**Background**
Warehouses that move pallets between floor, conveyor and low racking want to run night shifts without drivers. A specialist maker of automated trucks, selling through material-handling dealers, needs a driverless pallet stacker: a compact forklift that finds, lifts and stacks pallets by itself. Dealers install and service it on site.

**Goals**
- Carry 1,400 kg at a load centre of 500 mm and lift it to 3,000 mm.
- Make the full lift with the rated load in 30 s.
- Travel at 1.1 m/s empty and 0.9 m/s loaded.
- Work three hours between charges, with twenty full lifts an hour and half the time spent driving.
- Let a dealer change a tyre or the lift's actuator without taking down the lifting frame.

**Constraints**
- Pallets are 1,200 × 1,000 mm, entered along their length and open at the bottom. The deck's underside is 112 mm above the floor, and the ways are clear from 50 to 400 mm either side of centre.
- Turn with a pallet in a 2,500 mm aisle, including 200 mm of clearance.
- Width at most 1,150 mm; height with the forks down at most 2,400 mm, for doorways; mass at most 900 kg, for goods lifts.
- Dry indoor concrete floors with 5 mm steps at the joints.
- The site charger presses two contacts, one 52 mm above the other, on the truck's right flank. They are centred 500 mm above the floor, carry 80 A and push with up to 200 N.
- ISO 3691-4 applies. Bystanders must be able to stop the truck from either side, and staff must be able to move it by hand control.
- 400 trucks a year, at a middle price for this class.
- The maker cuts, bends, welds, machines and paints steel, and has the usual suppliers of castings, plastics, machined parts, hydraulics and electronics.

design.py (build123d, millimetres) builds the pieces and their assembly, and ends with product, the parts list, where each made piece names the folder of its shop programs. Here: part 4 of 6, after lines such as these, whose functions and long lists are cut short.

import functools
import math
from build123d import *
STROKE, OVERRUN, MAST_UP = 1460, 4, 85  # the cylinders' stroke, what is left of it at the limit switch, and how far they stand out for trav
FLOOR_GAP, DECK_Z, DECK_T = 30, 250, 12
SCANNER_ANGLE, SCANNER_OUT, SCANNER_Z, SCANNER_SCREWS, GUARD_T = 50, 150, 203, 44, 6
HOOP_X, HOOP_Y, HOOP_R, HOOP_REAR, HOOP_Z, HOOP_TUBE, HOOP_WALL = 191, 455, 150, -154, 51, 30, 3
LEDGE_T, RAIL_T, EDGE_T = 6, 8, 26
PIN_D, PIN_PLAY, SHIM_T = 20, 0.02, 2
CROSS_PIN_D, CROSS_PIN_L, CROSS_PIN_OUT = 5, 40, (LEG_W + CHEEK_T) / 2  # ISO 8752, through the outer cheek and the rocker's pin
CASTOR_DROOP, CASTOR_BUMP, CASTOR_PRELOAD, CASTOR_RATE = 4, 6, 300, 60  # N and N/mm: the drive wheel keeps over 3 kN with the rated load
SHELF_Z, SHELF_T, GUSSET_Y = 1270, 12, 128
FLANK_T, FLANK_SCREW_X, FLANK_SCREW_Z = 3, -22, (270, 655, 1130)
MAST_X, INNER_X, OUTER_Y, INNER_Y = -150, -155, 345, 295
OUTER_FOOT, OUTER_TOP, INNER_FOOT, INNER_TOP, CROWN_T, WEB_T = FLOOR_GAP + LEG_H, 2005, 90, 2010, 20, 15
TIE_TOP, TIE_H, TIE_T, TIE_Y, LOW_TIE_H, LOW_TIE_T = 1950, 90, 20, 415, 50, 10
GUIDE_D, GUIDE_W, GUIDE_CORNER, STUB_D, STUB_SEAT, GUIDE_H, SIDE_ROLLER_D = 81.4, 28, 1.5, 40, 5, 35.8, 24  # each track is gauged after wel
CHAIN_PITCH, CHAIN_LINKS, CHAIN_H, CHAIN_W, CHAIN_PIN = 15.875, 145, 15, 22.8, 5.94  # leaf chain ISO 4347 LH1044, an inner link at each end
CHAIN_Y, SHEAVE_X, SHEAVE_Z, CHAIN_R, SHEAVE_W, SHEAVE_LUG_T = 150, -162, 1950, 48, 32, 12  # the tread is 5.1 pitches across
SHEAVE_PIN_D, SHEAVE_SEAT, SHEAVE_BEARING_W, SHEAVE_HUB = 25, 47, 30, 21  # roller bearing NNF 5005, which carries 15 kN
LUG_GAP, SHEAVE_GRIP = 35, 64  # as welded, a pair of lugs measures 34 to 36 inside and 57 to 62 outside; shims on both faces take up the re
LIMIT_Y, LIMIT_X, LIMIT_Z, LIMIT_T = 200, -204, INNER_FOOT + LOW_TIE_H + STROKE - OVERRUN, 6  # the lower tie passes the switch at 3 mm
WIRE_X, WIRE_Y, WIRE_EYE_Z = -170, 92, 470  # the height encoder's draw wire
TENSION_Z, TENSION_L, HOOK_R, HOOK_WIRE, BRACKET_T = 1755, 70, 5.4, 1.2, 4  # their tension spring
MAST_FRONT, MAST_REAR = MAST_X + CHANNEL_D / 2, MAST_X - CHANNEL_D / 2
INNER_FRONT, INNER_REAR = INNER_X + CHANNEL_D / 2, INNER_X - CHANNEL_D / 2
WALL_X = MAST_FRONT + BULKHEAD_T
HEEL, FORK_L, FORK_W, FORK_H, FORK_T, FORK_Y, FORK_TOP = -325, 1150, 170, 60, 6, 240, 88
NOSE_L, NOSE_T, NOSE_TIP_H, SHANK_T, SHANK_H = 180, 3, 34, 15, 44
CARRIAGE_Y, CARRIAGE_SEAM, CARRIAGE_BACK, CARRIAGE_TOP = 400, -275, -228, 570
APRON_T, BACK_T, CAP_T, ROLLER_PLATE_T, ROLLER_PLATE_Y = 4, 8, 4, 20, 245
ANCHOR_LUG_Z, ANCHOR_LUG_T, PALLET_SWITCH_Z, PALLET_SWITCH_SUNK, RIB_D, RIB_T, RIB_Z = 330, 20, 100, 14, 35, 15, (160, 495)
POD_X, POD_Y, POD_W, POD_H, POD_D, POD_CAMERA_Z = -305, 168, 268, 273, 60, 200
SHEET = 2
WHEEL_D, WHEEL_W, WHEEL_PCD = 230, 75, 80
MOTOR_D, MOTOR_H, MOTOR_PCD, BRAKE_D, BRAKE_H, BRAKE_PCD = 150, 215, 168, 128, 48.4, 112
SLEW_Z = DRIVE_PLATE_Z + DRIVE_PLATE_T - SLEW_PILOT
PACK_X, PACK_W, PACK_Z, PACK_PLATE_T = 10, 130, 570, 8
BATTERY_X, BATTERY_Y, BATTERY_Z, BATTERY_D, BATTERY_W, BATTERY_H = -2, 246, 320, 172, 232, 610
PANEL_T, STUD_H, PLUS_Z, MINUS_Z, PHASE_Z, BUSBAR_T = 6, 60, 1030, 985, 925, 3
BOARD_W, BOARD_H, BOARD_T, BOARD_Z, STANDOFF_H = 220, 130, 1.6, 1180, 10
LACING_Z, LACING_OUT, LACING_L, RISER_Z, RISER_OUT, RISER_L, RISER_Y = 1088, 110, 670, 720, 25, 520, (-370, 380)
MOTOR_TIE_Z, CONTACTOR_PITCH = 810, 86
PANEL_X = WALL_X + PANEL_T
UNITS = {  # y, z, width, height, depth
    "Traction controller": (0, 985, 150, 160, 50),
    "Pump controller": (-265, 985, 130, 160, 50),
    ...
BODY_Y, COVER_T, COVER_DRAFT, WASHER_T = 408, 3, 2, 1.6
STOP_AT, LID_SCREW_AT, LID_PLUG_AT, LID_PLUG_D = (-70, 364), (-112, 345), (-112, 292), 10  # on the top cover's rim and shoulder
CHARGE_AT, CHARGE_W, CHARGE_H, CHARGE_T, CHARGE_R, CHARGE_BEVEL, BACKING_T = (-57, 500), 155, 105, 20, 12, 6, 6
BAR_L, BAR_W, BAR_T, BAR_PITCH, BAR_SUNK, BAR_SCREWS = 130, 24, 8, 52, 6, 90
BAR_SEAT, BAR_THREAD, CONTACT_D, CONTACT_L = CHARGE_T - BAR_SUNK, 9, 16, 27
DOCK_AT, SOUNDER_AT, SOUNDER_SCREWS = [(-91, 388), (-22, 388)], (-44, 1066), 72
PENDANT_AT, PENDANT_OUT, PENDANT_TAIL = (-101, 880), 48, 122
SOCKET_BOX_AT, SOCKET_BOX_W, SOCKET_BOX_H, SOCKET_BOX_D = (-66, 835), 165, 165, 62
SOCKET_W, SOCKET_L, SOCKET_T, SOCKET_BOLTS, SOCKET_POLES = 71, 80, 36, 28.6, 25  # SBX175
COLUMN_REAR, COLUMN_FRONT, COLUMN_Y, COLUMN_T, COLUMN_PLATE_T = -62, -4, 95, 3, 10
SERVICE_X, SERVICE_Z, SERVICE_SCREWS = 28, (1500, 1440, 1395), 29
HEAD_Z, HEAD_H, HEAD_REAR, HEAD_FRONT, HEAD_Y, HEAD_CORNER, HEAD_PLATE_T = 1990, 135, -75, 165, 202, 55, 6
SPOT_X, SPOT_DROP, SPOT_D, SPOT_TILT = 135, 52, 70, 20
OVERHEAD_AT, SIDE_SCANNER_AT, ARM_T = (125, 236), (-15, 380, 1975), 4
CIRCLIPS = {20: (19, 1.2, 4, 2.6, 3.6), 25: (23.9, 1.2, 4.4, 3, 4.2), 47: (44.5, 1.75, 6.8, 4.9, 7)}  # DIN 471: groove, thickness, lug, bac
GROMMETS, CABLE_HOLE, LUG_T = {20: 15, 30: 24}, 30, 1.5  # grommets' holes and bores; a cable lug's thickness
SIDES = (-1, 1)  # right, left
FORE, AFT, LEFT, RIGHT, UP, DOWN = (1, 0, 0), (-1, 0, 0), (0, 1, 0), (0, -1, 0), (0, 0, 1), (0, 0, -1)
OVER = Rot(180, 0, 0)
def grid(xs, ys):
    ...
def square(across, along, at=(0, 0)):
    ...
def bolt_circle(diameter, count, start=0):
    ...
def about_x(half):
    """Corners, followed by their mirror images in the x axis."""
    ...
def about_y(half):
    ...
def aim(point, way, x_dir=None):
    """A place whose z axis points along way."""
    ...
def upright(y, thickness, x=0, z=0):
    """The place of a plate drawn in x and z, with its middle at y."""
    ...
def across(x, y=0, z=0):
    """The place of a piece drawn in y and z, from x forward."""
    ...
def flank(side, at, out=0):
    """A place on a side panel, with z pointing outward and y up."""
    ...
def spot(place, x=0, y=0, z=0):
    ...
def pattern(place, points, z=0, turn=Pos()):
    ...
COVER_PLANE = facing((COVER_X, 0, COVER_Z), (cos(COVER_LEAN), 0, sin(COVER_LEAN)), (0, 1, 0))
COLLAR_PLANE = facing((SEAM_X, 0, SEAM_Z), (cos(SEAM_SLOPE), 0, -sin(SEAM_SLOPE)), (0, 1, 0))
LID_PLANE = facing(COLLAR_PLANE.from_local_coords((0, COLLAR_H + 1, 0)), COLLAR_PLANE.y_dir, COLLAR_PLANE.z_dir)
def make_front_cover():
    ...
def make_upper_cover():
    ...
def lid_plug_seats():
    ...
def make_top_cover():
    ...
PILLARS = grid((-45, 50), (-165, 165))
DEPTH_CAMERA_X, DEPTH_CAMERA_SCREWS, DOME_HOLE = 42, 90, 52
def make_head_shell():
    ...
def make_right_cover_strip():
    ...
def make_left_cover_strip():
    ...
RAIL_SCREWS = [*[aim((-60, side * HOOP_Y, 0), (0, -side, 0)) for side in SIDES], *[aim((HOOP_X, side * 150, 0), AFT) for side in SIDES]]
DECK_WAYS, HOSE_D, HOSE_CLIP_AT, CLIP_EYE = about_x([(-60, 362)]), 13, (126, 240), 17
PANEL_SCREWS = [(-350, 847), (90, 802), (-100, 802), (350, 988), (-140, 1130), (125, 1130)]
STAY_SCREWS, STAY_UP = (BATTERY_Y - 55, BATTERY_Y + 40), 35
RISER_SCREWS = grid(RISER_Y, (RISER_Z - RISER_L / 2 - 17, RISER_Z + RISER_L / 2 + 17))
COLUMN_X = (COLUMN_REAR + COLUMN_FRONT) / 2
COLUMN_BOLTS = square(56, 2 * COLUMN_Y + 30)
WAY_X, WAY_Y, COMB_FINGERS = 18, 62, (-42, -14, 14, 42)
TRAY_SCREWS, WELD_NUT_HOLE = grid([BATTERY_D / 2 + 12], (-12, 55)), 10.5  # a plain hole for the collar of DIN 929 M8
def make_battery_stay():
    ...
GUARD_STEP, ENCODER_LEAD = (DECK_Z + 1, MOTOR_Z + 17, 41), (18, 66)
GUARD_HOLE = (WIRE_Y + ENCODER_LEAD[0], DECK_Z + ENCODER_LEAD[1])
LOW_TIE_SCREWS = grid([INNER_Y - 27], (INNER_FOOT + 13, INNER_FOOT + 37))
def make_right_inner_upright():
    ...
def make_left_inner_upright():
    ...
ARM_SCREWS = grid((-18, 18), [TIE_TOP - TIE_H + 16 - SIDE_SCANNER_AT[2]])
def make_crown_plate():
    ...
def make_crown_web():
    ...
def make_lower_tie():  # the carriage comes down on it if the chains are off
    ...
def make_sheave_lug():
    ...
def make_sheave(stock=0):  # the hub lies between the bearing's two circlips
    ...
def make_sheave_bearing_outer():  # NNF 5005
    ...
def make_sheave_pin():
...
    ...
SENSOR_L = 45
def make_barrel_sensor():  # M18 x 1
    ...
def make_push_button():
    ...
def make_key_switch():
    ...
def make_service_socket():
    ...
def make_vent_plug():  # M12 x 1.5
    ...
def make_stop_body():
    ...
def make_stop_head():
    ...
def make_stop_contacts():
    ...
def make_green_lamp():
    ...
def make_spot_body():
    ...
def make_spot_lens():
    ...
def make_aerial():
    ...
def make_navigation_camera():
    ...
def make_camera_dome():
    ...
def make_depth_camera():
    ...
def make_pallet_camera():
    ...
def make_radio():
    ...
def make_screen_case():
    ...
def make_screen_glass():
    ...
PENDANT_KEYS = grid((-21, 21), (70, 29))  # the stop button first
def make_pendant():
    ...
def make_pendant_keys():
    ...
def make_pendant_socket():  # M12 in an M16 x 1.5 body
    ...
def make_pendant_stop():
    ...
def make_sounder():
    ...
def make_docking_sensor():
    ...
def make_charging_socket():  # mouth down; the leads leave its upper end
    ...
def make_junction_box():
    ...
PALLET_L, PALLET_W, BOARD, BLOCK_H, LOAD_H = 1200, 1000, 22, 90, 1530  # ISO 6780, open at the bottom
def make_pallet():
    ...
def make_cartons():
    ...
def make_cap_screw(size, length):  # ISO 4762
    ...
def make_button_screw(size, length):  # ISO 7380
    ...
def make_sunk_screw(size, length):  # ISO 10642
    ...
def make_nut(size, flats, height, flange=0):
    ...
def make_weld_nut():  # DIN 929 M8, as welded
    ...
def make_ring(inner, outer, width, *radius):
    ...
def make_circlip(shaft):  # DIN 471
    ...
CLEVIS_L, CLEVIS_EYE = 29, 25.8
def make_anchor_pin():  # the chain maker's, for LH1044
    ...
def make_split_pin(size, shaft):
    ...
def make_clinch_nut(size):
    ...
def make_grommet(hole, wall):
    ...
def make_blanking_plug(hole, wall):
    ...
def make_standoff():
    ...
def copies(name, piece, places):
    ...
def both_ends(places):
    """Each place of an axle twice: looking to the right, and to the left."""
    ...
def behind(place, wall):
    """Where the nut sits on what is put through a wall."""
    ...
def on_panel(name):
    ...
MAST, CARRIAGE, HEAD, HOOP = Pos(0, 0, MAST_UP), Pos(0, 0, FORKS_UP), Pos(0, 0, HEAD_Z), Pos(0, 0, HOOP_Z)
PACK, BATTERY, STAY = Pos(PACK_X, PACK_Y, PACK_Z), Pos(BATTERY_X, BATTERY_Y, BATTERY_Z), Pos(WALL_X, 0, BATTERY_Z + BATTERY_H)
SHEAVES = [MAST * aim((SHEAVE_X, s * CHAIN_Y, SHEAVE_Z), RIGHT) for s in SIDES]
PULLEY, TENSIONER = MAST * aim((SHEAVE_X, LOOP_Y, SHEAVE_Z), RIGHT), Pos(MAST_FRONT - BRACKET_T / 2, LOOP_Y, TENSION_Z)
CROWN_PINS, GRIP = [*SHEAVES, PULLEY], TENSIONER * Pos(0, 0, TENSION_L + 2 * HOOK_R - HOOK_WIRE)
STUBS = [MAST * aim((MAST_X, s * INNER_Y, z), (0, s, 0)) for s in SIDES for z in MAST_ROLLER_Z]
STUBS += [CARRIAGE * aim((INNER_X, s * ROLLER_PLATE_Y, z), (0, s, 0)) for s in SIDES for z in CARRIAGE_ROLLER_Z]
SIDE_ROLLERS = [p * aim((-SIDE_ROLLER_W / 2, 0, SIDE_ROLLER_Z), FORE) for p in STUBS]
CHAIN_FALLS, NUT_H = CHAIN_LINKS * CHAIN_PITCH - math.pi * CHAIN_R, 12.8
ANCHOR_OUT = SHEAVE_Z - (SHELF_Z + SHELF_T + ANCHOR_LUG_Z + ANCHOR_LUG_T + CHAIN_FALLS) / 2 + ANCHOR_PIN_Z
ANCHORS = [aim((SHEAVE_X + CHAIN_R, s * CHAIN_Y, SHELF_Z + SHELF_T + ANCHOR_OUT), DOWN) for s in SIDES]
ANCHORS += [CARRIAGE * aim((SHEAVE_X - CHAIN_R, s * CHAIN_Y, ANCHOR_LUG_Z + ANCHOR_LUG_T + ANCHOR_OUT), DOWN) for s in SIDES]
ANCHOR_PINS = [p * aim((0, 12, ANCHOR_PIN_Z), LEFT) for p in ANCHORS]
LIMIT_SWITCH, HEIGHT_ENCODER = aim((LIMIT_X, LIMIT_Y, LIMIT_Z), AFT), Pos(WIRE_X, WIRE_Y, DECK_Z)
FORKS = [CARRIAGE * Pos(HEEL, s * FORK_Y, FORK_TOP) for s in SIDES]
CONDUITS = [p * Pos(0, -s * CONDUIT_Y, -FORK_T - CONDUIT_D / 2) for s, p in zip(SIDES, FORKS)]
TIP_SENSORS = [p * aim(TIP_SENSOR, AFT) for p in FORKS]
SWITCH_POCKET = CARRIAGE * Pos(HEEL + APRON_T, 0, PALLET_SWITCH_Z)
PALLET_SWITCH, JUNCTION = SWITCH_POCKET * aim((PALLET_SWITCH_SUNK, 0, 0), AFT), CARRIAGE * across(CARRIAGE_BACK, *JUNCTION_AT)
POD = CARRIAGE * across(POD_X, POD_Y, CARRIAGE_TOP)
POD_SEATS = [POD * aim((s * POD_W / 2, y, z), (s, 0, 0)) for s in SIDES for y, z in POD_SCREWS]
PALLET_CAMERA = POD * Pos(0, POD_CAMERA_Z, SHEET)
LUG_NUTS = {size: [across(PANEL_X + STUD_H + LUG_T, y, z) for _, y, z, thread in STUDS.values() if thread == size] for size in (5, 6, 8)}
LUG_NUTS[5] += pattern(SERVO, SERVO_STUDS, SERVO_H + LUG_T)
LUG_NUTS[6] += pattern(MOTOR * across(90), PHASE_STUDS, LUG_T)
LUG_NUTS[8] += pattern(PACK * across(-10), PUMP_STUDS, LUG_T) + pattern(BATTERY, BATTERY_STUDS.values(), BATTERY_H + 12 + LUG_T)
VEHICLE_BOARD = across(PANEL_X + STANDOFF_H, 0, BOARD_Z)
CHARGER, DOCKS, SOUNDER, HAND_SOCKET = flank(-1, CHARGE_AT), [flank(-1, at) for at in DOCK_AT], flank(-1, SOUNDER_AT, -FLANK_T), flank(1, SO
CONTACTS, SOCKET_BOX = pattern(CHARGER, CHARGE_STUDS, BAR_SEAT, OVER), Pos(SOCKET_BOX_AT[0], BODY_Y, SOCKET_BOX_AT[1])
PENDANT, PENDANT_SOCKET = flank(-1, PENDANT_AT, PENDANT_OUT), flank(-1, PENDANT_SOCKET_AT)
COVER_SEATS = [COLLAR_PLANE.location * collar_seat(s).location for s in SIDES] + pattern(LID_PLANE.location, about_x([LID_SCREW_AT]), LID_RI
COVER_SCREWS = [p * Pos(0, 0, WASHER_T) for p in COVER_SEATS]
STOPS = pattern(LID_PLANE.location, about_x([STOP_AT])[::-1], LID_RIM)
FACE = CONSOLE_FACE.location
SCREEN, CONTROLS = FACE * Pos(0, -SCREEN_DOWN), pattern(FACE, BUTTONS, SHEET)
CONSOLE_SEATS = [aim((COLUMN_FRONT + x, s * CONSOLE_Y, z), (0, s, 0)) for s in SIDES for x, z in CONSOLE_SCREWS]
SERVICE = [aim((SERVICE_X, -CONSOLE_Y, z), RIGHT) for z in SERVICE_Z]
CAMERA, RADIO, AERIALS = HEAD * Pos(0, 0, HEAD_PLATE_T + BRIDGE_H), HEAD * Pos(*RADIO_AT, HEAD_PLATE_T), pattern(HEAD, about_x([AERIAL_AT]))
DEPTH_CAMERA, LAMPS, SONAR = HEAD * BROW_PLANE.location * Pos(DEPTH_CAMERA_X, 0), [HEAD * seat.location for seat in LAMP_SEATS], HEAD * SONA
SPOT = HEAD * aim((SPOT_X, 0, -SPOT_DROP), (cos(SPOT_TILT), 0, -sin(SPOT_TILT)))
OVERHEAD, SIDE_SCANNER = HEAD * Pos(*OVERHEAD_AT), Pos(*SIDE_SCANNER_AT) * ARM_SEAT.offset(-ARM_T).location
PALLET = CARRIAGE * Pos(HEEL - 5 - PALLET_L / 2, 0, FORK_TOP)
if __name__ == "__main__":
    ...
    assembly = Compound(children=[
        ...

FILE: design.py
        *copies("Limit switch", make_barrel_sensor(), [LIMIT_SWITCH]),  # Limit switch
        *copies("Limit nut", make_nut(18, 24, 4), [behind(LIMIT_SWITCH, LIMIT_T)]),  # Limit nut
        # Inner mast
        *copies("Right inner upright", make_right_inner_upright(), [MAST * Pos(INNER_X, -INNER_Y)]),  # Right inner upright
        *copies("Left inner upright", make_left_inner_upright(), [MAST * Pos(INNER_X, INNER_Y) * Rot(0, 0, 180)]),  # Left inner upright
        *copies("Crown plate", make_crown_plate(), [MAST * Pos(0, 0, INNER_TOP)]),  # Crown plate
        *copies("Crown web", make_crown_web(), [MAST * across(INNER_FRONT, 0, INNER_TOP + CROWN_T)]),  # Crown web
        *copies("Lower tie", make_lower_tie(), [MAST * across(INNER_REAR - LOW_TIE_T)]),  # Lower tie
        *copies("Tie screw", make_button_screw(10, 20), pattern(MAST * across(INNER_REAR - LOW_TIE_T), about_y(LOW_TIE_SCREWS), 0, OVER)),  # Tie screw
        *copies("Sheave lug", make_sheave_lug(), [p * Pos(0, 0, LUG_GAP / 2) for p in both_ends(CROWN_PINS)]),  # Sheave lug
        *copies("Sheave", make_sheave(), SHEAVES),  # Sheave
        *copies("Sheave pin", make_sheave_pin(), CROWN_PINS),  # Sheave pin
        *copies("Sheave bearing outer", make_sheave_bearing_outer(), SHEAVES),  # Sheave bearing outer
        *copies("Sheave bearing inner", make_ring(SHEAVE_PIN_D, 34, SHEAVE_BEARING_W), [p * Pos(0, 0, -SHEAVE_BEARING_W / 2) for p in SHEAVES]),  # Sheave bearing inner
        *copies("Hub circlip", make_circlip(SHEAVE_SEAT), [p * Pos(0, 0, SHEAVE_HUB / 2 + 0.05) for p in both_ends(SHEAVES)]),  # Hub circlip
        *copies("Sheave shim", make_ring(SHEAVE_PIN_D + 0.1, 35, SHIM_T), [p * Pos(0, 0, SHEAVE_BEARING_W / 2) for p in both_ends(CROWN_PINS)]),  # Sheave shim
        *copies("Pin shim", make_ring(SHEAVE_PIN_D + 0.1, 35, SHIM_T), [p * Pos(0, 0, LUG_GAP / 2 + SHEAVE_LUG_T) for p in both_ends(CROWN_PINS)]),  # Pin shim
        *copies("Sheave circlip", make_circlip(SHEAVE_PIN_D), [p * Pos(0, 0, SHEAVE_GRIP / 2 + 0.05) for p in both_ends(CROWN_PINS)]),  # Sheave circlip
        *copies("Cable pulley", make_cable_pulley(), [PULLEY]),  # Cable pulley
        *copies("Tension spring", make_tension_spring(), [TENSIONER]),  # Tension spring
        *copies("Cable grip", make_cable_grip(), [GRIP]),  # Cable grip
        # Guide rollers, four on the inner mast and four on the carriage, and the chains' anchors
        *copies("Roller stub", make_roller_stub(), STUBS),  # Roller stub
        *copies("Guide roller", make_guide_roller(), STUBS),  # Guide roller
        *copies("Roller cover", make_roller_cover(), STUBS),  # Roller cover

        *copies("Side roller", make_ring(10.1, SIDE_ROLLER_D, SIDE_ROLLER_W, 1), SIDE_ROLLERS),  # Side roller
        *copies("Chain anchor", make_chain_anchor(), ANCHORS),  # Chain anchor
        *copies("Anchor pin", make_anchor_pin(), ANCHOR_PINS),  # Anchor pin
        *copies("Split pin", make_split_pin(1.6, ANCHOR_HOLE), [p * Pos(0, 0, -CLEVIS_EYE) for p in ANCHOR_PINS]),  # Split pin
        *copies("Anchor locknut", make_nut(14, 21, NUT_H), [p * Pos(0, 0, ANCHOR_OUT - NUT_H) for p in ANCHORS]),  # Anchor locknut
        *copies("Anchor nut", make_nut(14, 21, NUT_H), [p * Pos(0, 0, ANCHOR_OUT + t) for p, t in zip(ANCHORS, 2 * [SHELF_T] + 2 * [ANCHOR_LUG_T])]),  # Anchor nut
        *copies("Anchor split pin", make_split_pin(ANCHOR_COTTER, 14), [p * Pos(0, 0, ANCHOR_EYE) for p in ANCHORS]),  # Anchor split pin
        # Carriage and forks
        *copies("Fork", make_fork(), FORKS),  # Fork
        *copies("Fork nose", make_fork_nose(), FORKS),  # Fork nose
        *copies("Tip bracket", make_tip_bracket(), [p * across(*TIP_SENSOR) for p in FORKS]),  # Tip bracket
        *copies("Fork shank", make_fork_shank(), [CARRIAGE * upright(s * FORK_Y + k * (FORK_W / 2 - FORK_T - SHANK_T / 2), SHANK_T, HEEL) for s in SIDES for k in SIDES]),  # Fork shank
        *copies("Fork rest", make_fork_rest(), [p * Pos(0, 0, -FORK_T) for p in FORKS]),  # Fork rest
        *copies("Fork conduit", make_fork_conduit(), CONDUITS),  # Fork conduit
        *copies("Apron", make_apron(), [CARRIAGE * Pos(HEEL, 0)]),  # Apron
        *copies("Switch pocket", make_switch_pocket(), [SWITCH_POCKET]),  # Switch pocket
        *copies("Carriage rib", make_carriage_rib(), [CARRIAGE * Pos(CARRIAGE_BACK - BACK_T - RIB_D / 2, s * FORK_Y, z) for s in SIDES for z in RIB_Z]),  # Carriage rib
        *copies("Carriage back", make_carriage_back(), [CARRIAGE * Pos(CARRIAGE_BACK, 0)]),  # Carriage back
        *copies("Carriage cap", make_carriage_cap(), [CARRIAGE * Pos(HEEL, 0, CARRIAGE_TOP - CAP_T)]),  # Carriage cap
        *copies("Apron cap", make_apron_cap(), [CARRIAGE * Pos(HEEL, 0, CARRIAGE_TOP - CAP_T)]),  # Apron cap
        *copies("Roller plate", make_roller_plate(), [CARRIAGE * upright(s * (ROLLER_PLATE_Y - ROLLER_PLATE_T / 2), ROLLER_PLATE_T) for s in SIDES]),  # Roller plate
        *copies("Anchor lug", make_anchor_lug(), [CARRIAGE * Pos(SHEAVE_X - CHAIN_R, s * CHAIN_Y, ANCHOR_LUG_Z) for s in SIDES]),  # Anchor lug
        *copies("Carriage bracket", make_carriage_bracket(), [CARRIAGE * Pos(WIRE_X, WIRE_Y, WIRE_EYE_Z)]),  # Carriage bracket
        *copies("Tip sensor", make_barrel_sensor(), TIP_SENSORS),  # Tip sensor
        *copies("Tip nut", make_nut(18, 24, 4), [behind(p, NOSE_T) for p in TIP_SENSORS]),  # Tip nut
        *copies("Pallet switch", make_barrel_sensor(), [PALLET_SWITCH]),  # Pallet switch
        *copies("Pallet switch nut", make_nut(18, 24, 4), [behind(PALLET_SWITCH, 3)]),  # Pallet switch nut
        *copies("Junction box", make_junction_box(), [JUNCTION]),  # Junction box
        *copies("Junction screw", make_cap_screw(4, 25), pattern(JUNCTION, about_x([(0, 20)]), 20)),  # Junction screw
        *copies("Pod hood", make_pod_hood(), [POD]),  # Pod hood
        *copies("Pod cap", make_pod_cap(), [CARRIAGE * Pos(POD_X, POD_Y, CARRIAGE_TOP + POD_H - SHEET)]),  # Pod cap
        *copies("Pod lid", make_pod_lid(), [POD]),  # Pod lid
        *copies("Pod foot", make_pod_foot(), pattern(CARRIAGE * Pos(POD_X + POD_D, POD_Y), about_x([(0, 108)]), CARRIAGE_TOP + 1)),  # Pod foot
        *copies("Pod nut", make_clinch_nut(4), [behind(p, 2 * SHEET) for p in POD_SEATS]),  # Pod nut
        *copies("Pod screw", make_button_screw(4, 8), POD_SEATS),  # Pod screw
        *copies("Pallet camera", make_pallet_camera(), [PALLET_CAMERA]),  # Pallet camera
        *copies("Pallet camera screw", make_button_screw(4, 10), pattern(PALLET_CAMERA, about_y([(58, 0)]), -SHEET, OVER)),  # Pallet camera screw
        # Battery and electrical panel
        *copies("Battery", make_battery(), [BATTERY]),  # Battery
        *copies("Tray nut", make_weld_nut(), pattern(BATTERY, TRAY_SCREWS, -4, OVER)),  # Tray nut
        *copies("Battery screw", make_cap_screw(8, 16), pattern(BATTERY, TRAY_SCREWS, 4)),  # Battery screw
        *copies("Battery stay", make_battery_stay(), [STAY]),  # Battery stay
        *copies("Stay screw", make_button_screw(6, 10), pattern(STAY, grid([28], STAY_SCREWS), 3)),  # Stay screw
        *copies("Wall screw", make_button_screw(5, 8), pattern(STAY * across(3), grid(STAY_SCREWS, [STAY_UP]))),  # Wall screw
        *copies("Electrical panel", make_electrical_panel(), [across(WALL_X)]),  # Electrical panel
        *copies("Panel screw", make_button_screw(5, 12), pattern(across(PANEL_X), PANEL_SCREWS)),  # Panel screw
        *copies("Traction controller", make_panel_unit("Traction controller"), on_panel("Traction controller")),  # Traction controller
        *copies("Pump controller", make_panel_unit("Pump controller"), on_panel("Pump controller")),  # Pump controller
        *copies("Steering fuse", make_panel_unit("Steering fuse"), on_panel("Steering fuse")),  # Steering fuse
        *copies("Contactor", make_panel_unit("Contactor"), on_panel("Contactor")),  # Contactor
        *copies("Main fuse", make_panel_unit("Main fuse"), on_panel("Main fuse")),  # Main fuse
        *copies("Computer", make_panel_unit("Computer"), on_panel("Computer")),  # Computer
        *copies("Safety controller", make_panel_unit("Safety controller"), on_panel("Safety controller")),  # Safety controller
        *copies("Ethernet switch", make_panel_unit("Ethernet switch"), on_panel("Ethernet switch")),  # Ethernet switch
        *copies("Converter", make_panel_unit("Converter"), on_panel("Converter")),  # Converter
        *copies("Brake delay", make_panel_unit("Brake delay"), on_panel("Brake delay")),  # Brake delay
        *copies("Unit screw", make_cap_screw(5, 8), [p for name in UNITS for place in on_panel(name) for p in pattern(place, unit_screws(name), 3)]),  # Unit screw
        *copies("Plus busbar", make_plus_busbar(), [across(PANEL_X + STUD_H, 0, PLUS_Z)]),  # Plus busbar
        *copies("Minus busbar", make_minus_busbar(), [across(PANEL_X + STUD_H, 0, MINUS_Z)]),  # Minus busbar
        *copies("Link busbar", make_link_busbar(), pattern(across(PANEL_X + STUD_H, 0, PLUS_Z), unit_copies("Contactor"))),  # Link busbar
        *copies("Busbar screw", make_cap_screw(8, 16), pattern(across(PANEL_X + STUD_H + BUSBAR_T), TERMINALS)),  # Busbar screw
        *copies("Lacing bar", make_lacing_bar(), [across(PANEL_X, 0, LACING_Z)]),  # Lacing bar
        *copies("Riser bar", make_riser_bar(), [aim((WALL_X, y, RISER_Z), FORE, UP) for y in RISER_Y]),  # Riser bar
        *copies("Motor cable arm", make_motor_cable_arm(), [Pos(PANEL_X, 0, MOTOR_TIE_Z)]),  # Motor cable arm
        *copies("Lacing screw", make_cap_screw(5, 8), pattern(across(PANEL_X), about_y([(LACING_L / 2 + 17, LACING_Z)]) + grid([0], (MOTOR_TIE_Z + 38, MOTOR_TIE_Z + 58)), 3)),  # Lacing screw
        *copies("Riser screw", make_cap_screw(5, 8), pattern(across(WALL_X), RISER_SCREWS, 3)),  # Riser screw
        *copies("Standoff", make_standoff(), pattern(across(PANEL_X, 0, BOARD_Z), BOARD_HOLES)),  # Standoff
        *copies("Vehicle board", make_vehicle_board(), [VEHICLE_BOARD]),  # Vehicle board
        *copies("Board screw", make_cap_screw(3, 6), pattern(VEHICLE_BOARD, BOARD_HOLES, BOARD_T)),  # Board screw
        *copies("Steering lug nut", make_nut(5, 8, 5, 11.8), LUG_NUTS[5]),  # Steering lug nut
        *copies("Phase lug nut", make_nut(6, 10, 6, 14.2), LUG_NUTS[6]),  # Phase lug nut
        *copies("Power lug nut", make_nut(8, 13, 8, 17.9), LUG_NUTS[8]),  # Power lug nut
        # Grommets
        *copies("Deck grommet", make_grommet(CABLE_HOLE, DECK_T), pattern(Pos(), DECK_WAYS, DECK_Z)),  # Deck grommet
        *copies("Guard grommet", make_grommet(20, SHEET), [aim((MAST_FRONT - SHEET - GUARD_STEP[2], *GUARD_HOLE), AFT)]),  # Guard grommet
        *copies("Column grommet", make_grommet(CABLE_HOLE, COLUMN_T), [aim((COLUMN_REAR, *at), AFT) for at in MAST_WAYS]),  # Column grommet
        *copies("Head grommet", make_grommet(20, HEAD_PLATE_T), pattern(HEAD, HEAD_WAYS, HEAD_PLATE_T)),  # Head grommet
        *copies("Back grommet", make_grommet(CABLE_HOLE, BACK_T), [CARRIAGE * across(CARRIAGE_BACK, *BACK_WAY)]),  # Back grommet
        *copies("Cap grommet", make_grommet(CABLE_HOLE, CAP_T), pattern(CARRIAGE * Pos(HEEL, 0), [CAP_WAY], CARRIAGE_TOP)),  # Cap grommet
        # Flanks
        *copies("Right panel", make_right_panel(), [upright(FLANK_T / 2 - BODY_Y, FLANK_T)]),  # Right panel
        *copies("Flank nut", make_clinch_nut(4), [behind(flank(-1, at), FLANK_T) for at in FLANK_NUTS]),  # Flank nut
        *copies("Left panel", make_left_panel(), [upright(BODY_Y - FLANK_T / 2, FLANK_T)]),  # Left panel
        *copies("Flank screw", make_button_screw(6, 12), [flank(s, (FLANK_SCREW_X, z)) for s in SIDES for z in FLANK_SCREW_Z]),  # Flank screw
        *copies("Backing plate", make_backing_plate(), [flank(-1, CHARGE_AT, -FLANK_T - BACKING_T)]),  # Backing plate
        *copies("Backing screw", make_button_screw(5, 8), pattern(CHARGER, BACKING_SCREWS)),  # Backing screw
        *copies("Charging block", make_charging_block(), [CHARGER]),  # Charging block
        *copies("Block washer", make_ring(6.4, 12, WASHER_T), pattern(CHARGER, CHARGE_SCREWS, BAR_SEAT)),  # Block washer
        *copies("Block screw", make_button_screw(6, 25), pattern(CHARGER, CHARGE_SCREWS, BAR_SEAT + WASHER_T)),  # Block screw
        *copies("Charging bar", make_charging_bar(), pattern(CHARGER, CHARGE_STUDS, BAR_SEAT)),  # Charging bar
        *copies("Bar screw", make_sunk_screw(4, 16), pattern(CHARGER, square(BAR_SCREWS, BAR_PITCH), BAR_SEAT + BAR_T)),  # Bar screw
        *copies("Bar stud", make_sunk_screw(8, 45), pattern(CHARGER, CHARGE_STUDS, BAR_SEAT + BAR_T)),  # Bar stud
        *copies("Contact post", make_contact_post(), CONTACTS),  # Contact post
        *copies("Contact nut", make_nut(8, 13, 8, 17.9), [p * Pos(0, 0, CONTACT_L + LUG_T) for p in CONTACTS]),  # Contact nut
        *copies("Docking sensor", make_docking_sensor(), DOCKS),  # Docking sensor
        *copies("Docking screw", make_button_screw(4, 10), [p for place in DOCKS for p in pattern(place, DOCK_SCREWS, 5)]),  # Docking screw
        *copies("Sounder", make_sounder(), [SOUNDER]),  # Sounder
        *copies("Sounder screw", make_button_screw(4, 10), pattern(SOUNDER, square(SOUNDER_SCREWS, SOUNDER_SCREWS), FLANK_T)),  # Sounder screw
        *copies("Pendant holder", make_pendant_holder(), [flank(-1, PENDANT_AT)]),  # Pendant holder
        *copies("Holder screw", make_button_screw(4, 8), pattern(flank(-1, PENDANT_AT), HOLDER_SCREWS, SHEET)),  # Holder screw
        *copies("Pendant", make_pendant(), [PENDANT]),  # Pendant
        *copies("Pendant keys", make_pendant_keys(), [PENDANT]),  # Pendant keys
        *copies("Pendant stop", make_pendant_stop(), [PENDANT * Pos(*PENDANT_KEYS[0])]),  # Pendant stop
        *copies("Pendant socket", make_pendant_socket(), [PENDANT_SOCKET]),  # Pendant socket
        *copies("Gland nut", make_nut(16, 19, 4), [behind(PENDANT_SOCKET, FLANK_T)]),  # Gland nut
        *copies("Socket hood", make_socket_hood(), [SOCKET_BOX * Pos(0, 0, SOCKET_BOX_H)]),  # Socket hood
        *copies("Socket face", make_socket_face(), [SOCKET_BOX]),  # Socket face
        *copies("Charging socket", make_charging_socket(), [HAND_SOCKET]),  # Charging socket
        *copies("Socket screw", make_button_screw(6, 50), pattern(HAND_SOCKET, SOCKET_SCREWS, -FLANK_T, OVER)),  # Socket screw
        *copies("Socket nut", make_nut(6, 10, 6, 14.2), pattern(HAND_SOCKET, SOCKET_SCREWS, SOCKET_T)),  # Socket nut
        *copies("Socket grommet", make_grommet(CABLE_HOLE, FLANK_T), pattern(HAND_SOCKET, [SOCKET_WAY])),  # Socket grommet
        # Covers
        *copies("Front cover", make_front_cover(), [COVER_PLANE.location]),  # Front cover
        *copies("Right cover strip", make_right_cover_strip(), [COVER_PLANE.location]),  # Right cover strip
        *copies("Left cover strip", make_left_cover_strip(), [COVER_PLANE.location]),  # Left cover strip
        *copies("Upper cover", make_upper_cover(), [COLLAR_PLANE.location]),  # Upper cover
        *copies("Cover washer", make_ring(6.4, 12, WASHER_T), COVER_SEATS),  # Cover washer
        *copies("Upper cover screw", make_button_screw(6, 16), COVER_SCREWS[:2]),  # Upper cover screw
        *copies("Top cover", make_top_cover(), [LID_PLANE.location]),  # Top cover
        *copies("Bracket nut", make_clinch_nut(6), [behind(p, COVER_T + 3) for p in COVER_SEATS[3:1:-1]]),  # Bracket nut
        *copies("Top cover screw", make_button_screw(6, 12), COVER_SCREWS[2:4]),  # Top cover screw
        *copies("Lid plug", make_blanking_plug(LID_PLUG_D, COVER_T), [LID_PLANE.location * seat.location for seat in lid_plug_seats()]),  # Lid plug
        *copies("Stop body", make_stop_body(), STOPS),  # Stop body
        *copies("Stop head", make_stop_head(), STOPS),  # Stop head
        *copies("Stop contacts", make_stop_contacts(), STOPS),  # Stop contacts
        *copies("Stop nut", make_nut(22, 26, 5), [behind(p, COVER_T) for p in STOPS]),  # Stop nut
        # Column and console
        *copies("Column", make_column(), [Pos(COLUMN_FRONT, 0)]),  # Column
        *copies("Column back", make_column_back(), [across(COLUMN_REAR)]),  # Column back
        *copies("Column flap", make_column_flap(), [across(COLUMN_REAR, 0, FLAP_TOP) * Rot(FLAP_LEAN, 0, 0)]),  # Column flap
        *copies("Column foot", make_column_foot(), [Pos(COLUMN_X, 0, SHELF_Z + SHELF_T)]),  # Column foot
        *copies("Column cap", make_column_cap(), [Pos(COLUMN_X, 0, HEAD_Z - COLUMN_PLATE_T)]),  # Column cap
        *copies("Tie comb", make_tie_comb(), [aim((COLUMN_X + WAY_X - SHEET, 0, SHELF_Z + SHELF_T), FORE, RIGHT), across(COLUMN_X + WAY_X - SHEET, 0, HEAD_Z - COLUMN_PLATE_T)]),  # Tie comb
        *copies("Column screw", make_cap_screw(8, 20), pattern(Pos(COLUMN_X, 0), COLUMN_BOLTS, COLUMN_FOOT)),  # Column screw
        *copies("Console back", make_console_back(), [Pos(COLUMN_FRONT, 0)]),  # Console back
        *copies("Console nut", make_clinch_nut(4), [behind(p, 2 * SHEET) for p in CONSOLE_SEATS]),  # Console nut
        *copies("Column nut", make_clinch_nut(5), pattern(across(COLUMN_FRONT), CONSOLE_BOLTS, -COLUMN_T, OVER)),  # Column nut
        *copies("Console bolt", make_button_screw(5, 8), pattern(across(COLUMN_FRONT), CONSOLE_BOLTS, SHEET)),  # Console bolt
        *copies("Console hood", make_console_hood(), [Pos(COLUMN_FRONT, 0)]),  # Console hood
        *copies("Console face", make_console_face(), [FACE]),  # Console face
        *copies("Console screw", make_button_screw(4, 8), CONSOLE_SEATS),  # Console screw
        *copies("Screen case", make_screen_case(), [SCREEN]),  # Screen case
        *copies("Screen glass", make_screen_glass(), [SCREEN]),  # Screen glass
        *copies("Screen screw", make_button_screw(3, 8), pattern(FACE, SCREEN_SCREWS, SHEET)),  # Screen screw
        *copies("Key switch", make_key_switch(), CONTROLS[:1]),  # Key switch
        *copies("Push button", make_push_button(), CONTROLS[1:]),  # Push button
        *copies("Service socket", make_service_socket(), SERVICE[:1]),  # Service socket
        *copies("Service screw", make_button_screw(3, 8), pattern(SERVICE[0], square(SERVICE_SCREWS, SERVICE_SCREWS), 3)),  # Service screw
        *copies("Service nut", make_clinch_nut(3), pattern(SERVICE[0], square(SERVICE_SCREWS, SERVICE_SCREWS), -SHEET, OVER)),  # Service nut
        *copies("Power button", make_push_button(), SERVICE[1:2]),  # Power button
        *copies("Console plug", make_vent_plug(), SERVICE[2:]),  # Console plug
        *copies("Button nut", make_nut(22, 26, 5), [behind(p, SHEET) for p in CONTROLS + SERVICE[1:2]]),  # Button nut
        *copies("Plug nut", make_nut(12, 17, 4), [behind(SERVICE[2], SHEET)]),  # Plug nut
        # Head
        *copies("Head plate", make_head_plate(), [HEAD]),  # Head plate
        *copies("Head bolt", make_cap_screw(6, 16), pattern(HEAD * Pos(COLUMN_X, 0), HEAD_BOLTS, HEAD_PLATE_T)),  # Head bolt
        *copies("Head pillar", make_head_pillar(), pattern(HEAD, PILLARS, HEAD_PLATE_T)),  # Head pillar
        *copies("Pillar screw", make_button_screw(6, 16), pattern(HEAD, PILLARS, 0, OVER)),  # Pillar screw
        *copies("Head shell", make_head_shell(), [HEAD]),  # Head shell
        *copies("Shell screw", make_button_screw(6, 16), COVER_SCREWS[4:]),  # Shell screw
        *copies("Camera bridge", make_camera_bridge(), [HEAD * Pos(0, 0, HEAD_PLATE_T)]),  # Camera bridge
        *copies("Bridge screw", make_button_screw(5, 8), pattern(HEAD, BRIDGE_FEET + near(RADIO_AT, about_x([(0, 46)])), HEAD_PLATE_T + SHEET)),  # Bridge screw
        *copies("Navigation camera", make_navigation_camera(), [CAMERA]),  # Navigation camera
        *copies("Camera dome", make_camera_dome(), [CAMERA]),  # Camera dome
        *copies("Camera screw", make_button_screw(4, 8), pattern(CAMERA, CAMERA_SCREWS, -SHEET, OVER)),  # Camera screw
        *copies("Radio", make_radio(), [RADIO]),  # Radio
        *copies("Aerial", make_aerial(), AERIALS),  # Aerial
        *copies("Aerial nut", make_nut(12, 17, 4), [p * Pos(0, 0, HEAD_PLATE_T) for p in AERIALS]),  # Aerial nut
        *copies("Depth camera", make_depth_camera(), [DEPTH_CAMERA]),  # Depth camera
        *copies("Depth camera screw", make_button_screw(4, 10), pattern(DEPTH_CAMERA, about_x([(0, DEPTH_CAMERA_SCREWS / 2)]), -COVER_T, OVER)),  # Depth camera screw
        *copies("Green lamp", make_green_lamp(), LAMPS),  # Green lamp
        *copies("Lamp nut", make_nut(22, 26, 5), [behind(p, COVER_T) for p in LAMPS]),  # Lamp nut
        *copies("Sonar", make_barrel_sensor(), [SONAR]),  # Sonar
        *copies("Sonar nut", make_nut(18, 24, 4), [behind(SONAR, COVER_T)]),  # Sonar nut
        *copies("Spot bracket", make_spot_bracket(), [HEAD * Pos(SPOT_X, 0)]),  # Spot bracket
        *copies("Spot body", make_spot_body(), [SPOT]),  # Spot body
        *copies("Spot lens", make_spot_lens(), [SPOT]),  # Spot lens
        *copies("Spot screw", make_button_screw(6, 12), [SPOT * aim((s * (SPOT_D / 2 + 3 + SHEET), 0, 0), (s, 0, 0)) for s in SIDES]),  # Spot screw
        *copies("Overhead cradle", make_overhead_cradle(), [OVERHEAD]),  # Overhead cradle
        *copies("Bracket screw", make_button_screw(5, 8), pattern(HEAD * Pos(SPOT_X, 0), SPOT_SCREWS, -SHEET, OVER) + pattern(OVERHEAD, CRADLE_SCREWS, -3, OVER)),  # Bracket screw
        *copies("Overhead scanner", make_overhead_scanner(), [OVERHEAD]),  # Overhead scanner
        *copies("Overhead optics", make_overhead_optics(), [OVERHEAD]),  # Overhead optics
        *copies("Overhead screw", make_button_screw(3, 10), pattern(OVERHEAD, about_y([(22, -21)]), -3, OVER)),  # Overhead screw
        *copies("Scanner arm", make_scanner_arm(), [Pos(*SIDE_SCANNER_AT)]),  # Scanner arm
        *copies("Arm screw", make_button_screw(8, 16), pattern(across(MAST_FRONT + TIE_T, *SIDE_SCANNER_AT[1:]), ARM_SCREWS, ARM_T)),  # Arm screw
        *copies("Side scanner", make_side_scanner(), [SIDE_SCANNER]),  # Side scanner
        *copies("Side scanner optics", make_side_scanner_optics(), [SIDE_SCANNER]),  # Side scanner optics
        *copies("Side scanner screw", make_button_screw(4, 10), pattern(SIDE_SCANNER, SIDE_SCANNER_SCREWS, ARM_T)),  # Side scanner screw
        # The load
        *copies("Pallet", make_pallet(), [PALLET]),  # Pallet
        *copies("Cartons", make_cartons(), [PALLET * Pos(0, 0, BOARD)]),  # Cartons
    ])

    # ------------------------------------------------------------ Materials and bought units

    S235, S355, DC01, C45, CRMO = "mild steel S235", "structural steel S355", "steel DC01", "steel C45", "alloy steel 42CrMo4"
    ALU, COPPER, POM, ABS = "aluminium 6061-T6", "copper", "acetal (POM)", "ABS"
    GREY, BLACK, RED = "#45484d paint", "#26282b paint", "#c8323f paint"
    SAFETY_EDGE = "pressure-sensitive safety edge on its aluminium rail, formed to the hoop"
    SAFETY_SCANNER = "safety laser scanner 270 degrees, 24 V 6 W, two OSSD outputs, a warning output and eight field sets on three input pairs"
    MAST_SCANNER, OVERHEAD_SCANNER = "obstacle laser scanner 60 mm with a field output, 24 V 4 W", "obstacle laser scanner 50 mm with a field output, 24 V 3 W"
    CASTOR = f"sprung swivel castor 125 x 50, polyurethane, ball bearings, 500 kg on its stop; {CASTOR_RATE} N/mm, preload {CASTOR_PRELOAD} N"
    SLEWING = "sealed crossed roller slewing bearing 115 x 240 x 28, with bolt holes"
    GEARBOX = "helical bevel wheel gearbox 28:1, 450 N m, with its bearings, seals and oil"
    DRIVE_WHEEL = "polyurethane drive wheel 230 x 75, five holes"
    TRACTION_MOTOR, SPRING_BRAKE = "AC traction motor 24 V 1.5 kW, 6.3 N m", "spring-applied brake 16 N m in two circuits of 8, 24 V 2 x 15 W, with friction plate"  # 1.95 kN at the tyre from each circuit
    STEERING_SERVO = "servo motor 24 V 400 W with drive, CANopen Safety absolute encoder and planetary gearbox 50:1"
    POWER_PACK = "hydraulic power unit 24 V 2.2 kW, 5 l tank, 9 l/min loaded and 13.5 empty, relief at 160 bar"
    LIFT_CYLINDER = f"single-acting hydraulic cylinder 40/32 x {STROKE}, 180 bar, with hose-burst valve"
    GUIDE_BEARING = f"adjustable combined mast bearing {GUIDE_D} x {GUIDE_W} with sizes in steps of 0.4, cylindrical tread, full of rollers, 56 kN static, with side roller and {STUB_D} mm weld-in bolt"
    SHEAVE_BEARING = "sealed double-row cylindrical roller bearing NNF 5005, 25 x 47 x 30, 65 kN static"
    STOP_BUTTON = "emergency stop button 22 mm on a 56 mm disc, 2 NC, screw terminals"
    HAND_CONTROL, TOUCH_SCREEN = "handheld control pendant 24 V, CAN, with two-channel stop button, enabling switch and coiled lead", "open-frame touch screen 10.4 inch, USB-C, 8 W"
    NAVIGATION_CAMERA, BLUE_SPOT = "fisheye navigation camera, Ethernet with PoE, 6 W", "blue LED warning spot 24 V 6 W"
    COARSE = {3: 0.5, 4: 0.7, 5: 0.8, 6: 1, 8: 1.25, 10: 1.5, 12: 1.75, 16: 2}

    def made(folder, material, finish):
        return {"folder": folder, "material": material, "finish": finish}

    def plated(name):
        return {"bought": name, "finish": "zinc steel"}

    def unit(name, material, finish, grams, threads=None):
        return {"bought": name, "material": material, "finish": finish, "grams": grams, **({"threads": threads} if threads else {})}

    def tapped(size, start, end, points=((0, 0),), place=Pos(), pitch=None, male=False):
        return [{"male": male, "d": size, "pitch": pitch or COARSE[size], "from": spot(place, x, y, start), "to": spot(place, x, y, end)} for x, y in points]

    studs = functools.partial(tapped, male=True)

    def terminal_threads(name):
        posts = [studs(size, STUD_H, STUD_H + 2 * size, [(y - UNITS[name][0], z - UNITS[name][1])])[0] for owner, y, z, size in STUDS.values() if owner == name]
        return tapped(8, STUD_H, STUD_H - 16, unit_terminals(name)) + posts

    def barrel(kind, tail="lead"):
        return unit(f"{kind} M18 x 1, 24 V, with {tail}", "brass", "nickel", 55, studs(18, 0, -SENSOR_L, pitch=1))

    def button(name, finish, grams=35):
        return unit(name, "PA6", finish, grams, studs(22, 0, -20, pitch=1.5))

    def circlip(size, grams):
        groove, thickness = CIRCLIPS[size][:2]
        return unit(f"shaft circlip DIN 471 {size} x {thickness}, groove {groove} x {thickness + 0.1:g}", "spring steel", "blackened spring steel", grams)

    def flange_nut(size, grams):
        return unit(f"serrated flange nut M{size}, class 8, zinc plated, DIN 6923", "steel", "zinc steel", grams, tapped(size, 0, size))

    def grommet(hole, wall):
        return {**unit(f"push-in rubber grommet for a {hole} mm hole, {hole} x {GROMMETS[hole]}, {wall} mm panel", "rubber", "black rubber", round(hole * (wall + 8) / 110)), "flexible": True}

    SHIM = unit("shim ring DIN 988 20 x 28 x 2", "steel", "steel", 5)  # a stack picked for 0.1 to 0.3 of end play
    SHEAVE_SHIM = unit("shim ring DIN 988 25 x 35 x 2", "steel", "steel", 7)  # a stack of 0.5 to 3, picked for 0.3 to 1 of end play
    SENSOR_NUT = unit("lock nut M18 x 1", "brass", "nickel", 8, tapped(18, 0, 4, pitch=1))
    BUTTON_NUT = unit("panel nut M22 x 1.5", "PA6", "grey plastic", 2, tapped(22, 0, 5, pitch=1.5))
    GLAND_NUT = unit("lock nut M12 x 1.5", "brass", "nickel", 4, tapped(12, 0, 4, pitch=1.5))

    pieces = {
        "Skirt": made("skirt", S235, GREY),
        "Skirt filler": made("skirt_filler", S235, GREY),
        "Deck": made("deck", S355, GREY),
        "Drive seat": made("drive_seat", S355, GREY),
        "Seat rib": made("seat_rib", S355, GREY),
        "Leg bar": made("leg_bar", S355, GREY),
        "Leg cheek": made("leg_cheek", S355, GREY),
        "Rocker stop": made("rocker_stop", S355, GREY),
        "Cross beam": made("cross_beam", S355, GREY),
        "Outer upright": made("outer_upright", S355, BLACK),
        "Mast stiffener": made("mast_stiffener", S355, BLACK),
        "Top tie": made("top_tie", S355, BLACK),
        "Limit bracket": made("limit_bracket", S235, BLACK),
        "Loop bracket": made("loop_bracket", S235, BLACK),
        "Bulkhead": made("bulkhead", S235, GREY),
        "Shelf": made("shelf", S355, GREY),
        "Gusset": made("gusset", S235, GREY),
        "Side lug": made("side_lug", S235, GREY),
        "Cover bracket": made("cover_bracket", S235, GREY),
        "Pack plate": made("pack_plate", S235, GREY),

        "Battery tray": made("battery_tray", S235, GREY),
        "Scanner guard": made("scanner_guard", S235, GREY),
        "Scanner fin": made("scanner_fin", S235, GREY),
        "Bumper ledge": made("bumper_ledge", S235, GREY),
        "Skirt bolt": plated("ISO7380 M10x25"),
        "Bumper hoop": made("bumper_hoop", S235, BLACK),
        "Edge rail": unit(SAFETY_EDGE, "aluminium", "aluminium", 900, [t for p in RAIL_SCREWS for t in tapped(5, -HOOP_TUBE / 2, -RAIL_T - HOOP_TUBE / 2, place=p)]),
        "Safety edge": unit(SAFETY_EDGE, "rubber EPDM", "black rubber", 1000),
        "Rail screw": plated("ISO7380 M5x10"),
        "Rivet nut": {**unit("blind rivet nut M6, reduced head, sheet 0.5-3, steel", "steel", "zinc steel", 3.4, tapped(6, -4.6, -11.2)), "set": True},
        "Hoop screw": plated("ISO4762 M6x20"),
        "Scanner body": unit(SAFETY_SCANNER, "aluminium", "#b9aeb2 paint", 650, tapped(5, 0, -12, about_x([(0, SCANNER_SCREWS / 2)]))),
        "Scanner optics": unit(SAFETY_SCANNER, "PC", "black plastic", 150),
        "Scanner screw": plated("ISO7380 M5x16"),
        "Corner screw": plated("ISO7380 M6x8"),
        "Hatch": made("hatch", S235, GREY),
        "Hatch screw": plated("ISO7380 M8x12"),
        "Rocker plate": made("rocker_plate", S355, "zinc steel"),
        "Rocker pin": made("rocker_pin", C45, "blackened steel"),
        "Rocker washer": made("rocker_washer", POM, "white plastic"),
        "Cross pin": unit(f"roll pin {CROSS_PIN_D} x {CROSS_PIN_L}, slotted, ISO 8752", "spring steel", "oiled spring steel", 3.7),
        "Roller axle": made("roller_axle", C45, "blackened steel"),
        "Load roller": unit("polyurethane load wheel 80 x 60 on a steel core, for 6204 bearings, 550 kg", "polyurethane", "#b5651d rubber", 720),
        "Roller bearing outer": {"bought": "BEARING 6204"},
        "Roller bearing inner": {"bought": "BEARING 6204"},
        "Roller shim": SHIM,
        "Axle circlip": circlip(PIN_D, 1.5),
        "Castor mount": unit(CASTOR, "steel", "zinc steel", 2100),
        "Castor plunger": unit(CASTOR, "steel", "steel", 850),
        "Castor spring": unit(CASTOR, "spring steel", "blackened spring steel", 160),
        "Castor shim": made("castor_shim", DC01, "zinc steel"),
        "Castor fork": unit(CASTOR, "steel", "zinc steel", 1500),
        "Castor wheel": unit(CASTOR, "polyurethane", "#b5651d rubber", 1800),
        "Castor screw": plated("ISO4762 M10x20"),
        "Drive plate": made("drive_plate", S355, "zinc steel"),
        "Drive plate screw": plated("ISO4762 M12x45"),
        "Slewing outer ring": unit(SLEWING, "steel", "steel", 4000),
        "Slewing inner ring": unit(SLEWING, "steel", "steel", 2800),
        "Outer ring screw": plated("ISO4762 M8x35"),
        "Gearbox case": unit(GEARBOX, "cast iron", "black paint", 17500, tapped(8, SLEW_Z, SLEW_Z - 20, SLEW_INNER_BOLTS)),
        "Gearbox input": unit(GEARBOX, "steel", "steel", 450),
        "Gearbox layshaft": unit(GEARBOX, "steel", "steel", 1550),
        "Gearbox output": unit(GEARBOX, "steel", "steel", 3400, studs(12, -22, 6, bolt_circle(WHEEL_PCD, 5))),
        "Drive wheel": unit(DRIVE_WHEEL, "cast iron", "black paint", 4800),
        "Drive tyre": unit(DRIVE_WHEEL, "polyurethane", "#b5651d rubber", 1400),
        "Wheel nut": flange_nut(12, 20),
        "Steering gear": made("steering_gear", CRMO, "blackened steel"),
        "Inner ring screw": plated("ISO4762 M8x65"),
        "Motor stator": unit(TRACTION_MOTOR, "aluminium", "aluminium", 11500, tapped(6, MOTOR_H, MOTOR_H - 15, BRAKE_SCREWS) + tapped(5, MOTOR_H, MOTOR_H - 12, MOTOR_COMB_SCREWS) + studs(6, 90, 102, PHASE_STUDS, Plane.YZ.location)),
        "Motor rotor": unit(TRACTION_MOTOR, "steel", "steel", 6200),
        "Motor screw": plated("ISO4762 M8x30"),
        "Brake body": unit(SPRING_BRAKE, "steel", "zinc steel", 2600, tapped(4, BRAKE_H, BRAKE_H - 10, about_x([(0, 36)]))),
        "Brake disc": unit(SPRING_BRAKE, "aluminium", "blackened steel", 255),
        "Brake screw": plated("ISO4762 M6x60"),
        "Motor encoder": unit("hollow-shaft incremental safety encoder 58 mm, 1024 lines, two independent channels", "aluminium", "black paint", 180),
        "Encoder screw": plated("ISO4762 M4x10"),
        "Motor comb": made("motor_comb", S235, "zinc steel"),
        "Comb screw": plated("ISO4762 M5x12"),
        "Steering post": made("steering_post", S235, "zinc steel"),
        "Steering plate": made("steering_plate", S235, "zinc steel"),
        "Post screw": plated("ISO4762 M8x90"),
        "Steering motor": unit(STEERING_SERVO, "aluminium", "black paint", 3900, studs(5, SERVO_H, SERVO_H + 10, SERVO_STUDS)),
        "Steering shaft": unit(STEERING_SERVO, "steel", "steel", 210, tapped(6, 0.5 - PINION_DROP, 18 - PINION_DROP)),
        "Steering pinion": made("steering_pinion", CRMO, "blackened steel"),
        "Pinion washer": unit("shaft end washer 6.4 x 25 x 2", "steel", "zinc steel", 7),
        "Pinion screw": plated("ISO4762 M6x16"),
        "Servo screw": plated("ISO4762 M6x20"),
        "Home switch": barrel("inductive proximity switch, range 5 mm,"),
        "Home screw": plated("ISO7380 M8x12"),
        "Home nut": SENSOR_NUT,
        "Drive guard": made("drive_guard", DC01, GREY),
        "Guard end": made("guard_end", DC01, GREY),
        "Guard screw": plated("ISO7380 M5x8"),
        "Valve block": unit(POWER_PACK, "aluminium", "aluminium", 4200, tapped(10, -PACK_W / 2, 22 - PACK_W / 2, about_y([(35, 0)]), Plane.XZ.location) + tapped(10, 0, -7, place=GAUGE_PORT, pitch=1)),
        "Pressure switch": unit("piston pressure switch M10 x 1, opens at 26 bar, bears 300, with lead", "steel", "zinc steel", 70, studs(10, 0, -6.5, pitch=1)),
        "Oil tank": unit(POWER_PACK, "HDPE", "white plastic", 4300, tapped(6, -35, -47, PACK_BOLTS)),
        "Pump motor": unit(POWER_PACK, "steel", "black paint", 9000, studs(8, -10, 6, PUMP_STUDS, Plane.YZ.location)),
        "Tie bolt": plated("ISO4762 M6x90"),
        "Pack screw": plated("ISO4762 M10x25"),
        "Hose clip": unit("steel hose clip 13 mm, M6 eye", "steel", "zinc steel", 9),
        "Clip screw": plated("ISO4762 M6x12"),
        "Cylinder barrel": unit(LIFT_CYLINDER, "steel", "black paint", 10000),
        "Cylinder rod": unit(LIFT_CYLINDER, "steel, hard chromed", "chrome", 10800, tapped(16, INNER_TOP - DECK_Z, INNER_TOP - DECK_Z - 30)),
        "Collar shim": made("collar_shim", DC01, "zinc steel"),
        "Cylinder collar": made("cylinder_collar", S355, BLACK),
        "Collar cap": made("collar_cap", S355, BLACK),
        "Collar washer": unit("heavy washer DIN 7349 6.4 x 17 x 3", "steel", "zinc steel", 4.6),
        "Collar screw": plated("ISO4762 M6x70"),
        "Collar set screw": unit("set screw with nylon tip M8 x 10", "steel", "blackened steel", 2.1, studs(8, 0, -8)),
        "Rod bolt": {"bought": "ISO4017 M16x45"},
        "Height encoder": unit("draw-wire safety encoder 4 m, CANopen Safety, 24 V", "aluminium", "aluminium", 650),
        "Height encoder screw": plated("ISO4762 M6x16"),
        "Limit switch": barrel("inductive proximity switch, range 5 mm,"),
        "Limit nut": SENSOR_NUT,
        "Right inner upright": made("right_inner_upright", S355, BLACK),
        "Left inner upright": made("left_inner_upright", S355, BLACK),
        "Crown plate": made("crown_plate", S355, BLACK),
        "Crown web": made("crown_web", S355, BLACK),
        "Lower tie": made("lower_tie", S355, BLACK),
        "Tie screw": plated("ISO7380 M10x20"),
        "Sheave lug": made("sheave_lug", S355, BLACK),
        "Sheave": made("sheave", C45, "steel"),
        "Sheave pin": made("sheave_pin", C45, "blackened steel"),
        "Sheave bearing outer": unit(SHEAVE_BEARING, "steel", "steel", 140),
        "Sheave bearing inner": unit(SHEAVE_BEARING, "steel", "steel", 90),
        "Hub circlip": circlip(SHEAVE_SEAT, 7.5),
        "Sheave shim": SHEAVE_SHIM,
        "Pin shim": SHEAVE_SHIM,
        "Sheave circlip": circlip(SHEAVE_PIN_D, 1.9),
        "Cable pulley": made("cable_pulley", POM, "black plastic"),
        "Tension spring": unit(f"extension spring 1.2 x 12 with two eyes, 0.8 N/mm, 45 mm between them when free and {TENSION_L} as fitted", "spring steel", "zinc steel", 9),
        "Cable grip": unit("wire-mesh cable support grip for 8 to 10 mm, with an offset eye", "stainless steel 304", "steel", 9),
        "Roller stub": unit(GUIDE_BEARING, S355, "steel", 430),
        "Roller cover": unit(GUIDE_BEARING, "steel", "steel", 140),
        "Guide roller": unit(GUIDE_BEARING, "steel", "steel", 730),
        "Side roller": unit(GUIDE_BEARING, "steel", "steel", 40),
        "Chain anchor": {**made("chain_anchor", CRMO, "blackened steel"), "threads": studs(14, 4, ANCHOR_L, pitch=1.5)},
        "Anchor pin": unit(f"hardened anchor pin {CHAIN_PIN} x {CLEVIS_L} for leaf chain LH1044, 1.6 mm cross hole", CRMO, "blackened steel", 7),
        "Split pin": {**unit("opened split pin ISO1234 1.6 x 12, in 6 mm pin, zinc-plated steel", "mild steel", "zinc steel", 0.14), "flexible": True},
        "Anchor locknut": {"bought": "ISO4032 M14x1.5"},
        "Anchor nut": {"bought": "ISO4032 M14x1.5"},
        "Anchor split pin": {**unit("opened split pin ISO1234 2.5 x 22, in 14 mm pin, zinc-plated steel", "mild steel", "zinc steel", 0.58), "flexible": True},
        "Fork": made("fork", S235, BLACK),
        "Fork nose": made("fork_nose", S235, BLACK),
        "Tip bracket": made("tip_bracket", S235, BLACK),
        "Fork shank": made("fork_shank", S355, BLACK),
        "Fork rest": made("fork_rest", S235, BLACK),
        "Fork conduit": made("fork_conduit", S235, BLACK),
        "Apron": made("apron", S235, BLACK),
        "Switch pocket": made("switch_pocket", S235, BLACK),
        "Carriage rib": made("carriage_rib", S355, BLACK),
        "Carriage back": made("carriage_back", S235, BLACK),
        "Carriage cap": made("carriage_cap", S235, BLACK),
        "Apron cap": made("apron_cap", S235, BLACK),
        "Roller plate": made("roller_plate", S355, BLACK),
        "Anchor lug": made("anchor_lug", S355, BLACK),
        "Carriage bracket": made("carriage_bracket", S235, BLACK),
        "Tip sensor": barrel("photoelectric sensor, background suppressed beyond 600 mm, on while clear,", "M12 plug"),
        "Tip nut": SENSOR_NUT,
        "Pallet switch": barrel("photoelectric sensor"),
        "Pallet switch nut": SENSOR_NUT,
        "Junction box": unit("sensor junction box, 3 x M8 of 4 pins", "PA6", "black plastic", 90),
        "Junction screw": plated("ISO4762 M4x25"),
        "Pod hood": made("pod_hood", DC01, BLACK),
        "Pod cap": made("pod_cap", DC01, BLACK),
        "Pod lid": made("pod_lid", DC01, BLACK),
        "Pod foot": made("pod_foot", DC01, BLACK),
        "Pod nut": plated("CLINCH M4"),
        "Pod screw": plated("ISO7380 M4x8"),
        "Pallet camera": unit("time-of-flight pallet camera, Ethernet with PoE, 8 W", "aluminium", "black paint", 480, tapped(4, 0, 9, about_y([(58, 0)]))),
        "Pallet camera screw": plated("ISO7380 M4x10"),
        "Battery": unit("lithium iron phosphate battery 24 V 180 Ah, with BMS protection, thermistors, an SB175 outlet behind a 250 A fuse, and fused and separately switched auxiliary and two charging ports", "steel", "#27405e paint", 52000, tapped(6, BATTERY_H, BATTERY_H - 12, [(WALL_X + 28 - BATTERY_X, y - BATTERY_Y) for y in STAY_SCREWS]) + studs(8, BATTERY_H + 12, BATTERY_H + 28, BATTERY_STUDS.values())),
        "Tray nut": unit("hexagon weld nut DIN 929 M8", S235, "steel", 6, tapped(8, -0.9, 6.5)),
        "Battery screw": plated("ISO4762 M8x16"),
        "Battery stay": made("battery_stay", S235, "zinc steel"),
        "Stay screw": plated("ISO7380 M6x10"),
        "Wall screw": plated("ISO7380 M5x8"),
        "Electrical panel": made("electrical_panel", ALU, "aluminium"),
        "Panel screw": plated("ISO7380 M5x12"),
        "Traction controller": unit("AC traction controller 24 V 200 A, CAN, with brake output and bus precharge", "aluminium", "black plastic", 1900, terminal_threads("Traction controller")),
        "Pump controller": unit("DC pump controller 24 V 200 A, CAN", "aluminium", "black plastic", 1600, terminal_threads("Pump controller")),
        "Steering fuse": unit("bolt-down fuse 30 A in its holder", "PA6", "grey plastic", 150, terminal_threads("Steering fuse")),
        "Contactor": unit("main contactor 24 V 200 A with mirror contact, suppressed coil 6 W", "PA6", "grey plastic", 560, terminal_threads("Contactor")),
        "Main fuse": unit("bolt-down fuse 200 A in its holder", "PA6", "grey plastic", 190, terminal_threads("Main fuse")),
        "Computer": unit("fanless industrial computer 24 V 45 W, CAN and Ethernet", "aluminium", "aluminium", 2100),
        "Safety controller": unit("two-channel safety controller 24 V 4 W, PL e, with speed and direction monitor, CANopen Safety, a short-proof pulsed sensor supply and force-guided relay outputs", "PC", "yellow plastic", 420),
        "Ethernet switch": unit("industrial PoE Ethernet switch, 5 ports, 24 V 35 W", "aluminium", "blue paint", 520),
        "Converter": unit("isolated DC/DC converter 24 V to 24 V 200 W", "aluminium", "aluminium", 600),
        "Brake delay": unit("capacitor off-delay module for a brake coil, 24 V 15 W, 0.8 s, with enabling contact", "PA6", "grey plastic", 160),
        "Unit screw": plated("ISO4762 M5x8"),
        "Plus busbar": made("plus_busbar", COPPER, "copper"),
        "Minus busbar": made("minus_busbar", COPPER, "copper"),
        "Link busbar": made("link_busbar", COPPER, "copper"),
        "Busbar screw": plated("ISO4762 M8x16"),
        "Lacing bar": made("lacing_bar", S235, "zinc steel"),
        "Riser bar": made("riser_bar", S235, "zinc steel"),
        "Motor cable arm": made("motor_cable_arm", S235, "zinc steel"),
        "Lacing screw": plated("ISO4762 M5x8"),
        "Riser screw": plated("ISO4762 M5x8"),
        "Standoff": unit("hexagon standoff M3 x 10, male and female", "brass", "brass", 2, studs(3, 0, -5) + tapped(3, STANDOFF_H, STANDOFF_H - 7)),
        "Vehicle board": made("vehicle_board", "FR4", "green plastic"),
        "Board screw": plated("ISO4762 M3x6"),
        "Steering lug nut": flange_nut(5, 2),
        "Phase lug nut": flange_nut(6, 3),
        "Power lug nut": flange_nut(8, 7),
        "Deck grommet": grommet(CABLE_HOLE, DECK_T),
        "Guard grommet": grommet(20, SHEET),
        "Column grommet": grommet(CABLE_HOLE, COLUMN_T),
        "Head grommet": grommet(20, HEAD_PLATE_T),
        "Back grommet": grommet(CABLE_HOLE, BACK_T),
        "Cap grommet": grommet(CABLE_HOLE, CAP_T),
        "Right panel": made("right_panel", DC01, GREY),
        "Flank nut": plated("CLINCH M4"),
        "Left panel": made("left_panel", DC01, GREY),
        "Flank screw": plated("ISO7380 M6x12"),
        "Backing plate": made("backing_plate", S235, "zinc steel"),
        "Backing screw": plated("ISO7380 M5x8"),
        "Charging block": made("charging_block", POM, "black plastic"),
        "Block washer": plated("ISO7089 M6"),
        "Block screw": plated("ISO7380 M6x25"),
        "Charging bar": made("charging_bar", COPPER, "nickel"),
        "Bar screw": plated("ISO10642 M4x16"),
        "Bar stud": plated("ISO10642 M8x45"),
        "Contact post": made("contact_post", COPPER, "copper"),
        "Contact nut": flange_nut(8, 7),
        "Docking sensor": unit("infrared docking sensor 24 V", "PC", "black plastic", 40),
        "Docking screw": plated("ISO7380 M4x10"),
        "Sounder": unit("voice sounder 24 V 6 W", "ABS", "black plastic", 210, tapped(4, 0, -8, square(SOUNDER_SCREWS, SOUNDER_SCREWS))),
        "Sounder screw": plated("ISO7380 M4x10"),
        "Pendant holder": made("pendant_holder", DC01, GREY),
        "Holder screw": plated("ISO7380 M4x8"),
        "Pendant": unit(HAND_CONTROL, "PA6", "#e0b030 plastic", 520),
        "Pendant keys": unit(HAND_CONTROL, "PA6", "black plastic", 30),
        "Pendant stop": unit(HAND_CONTROL, "PA6", "red plastic", 15),
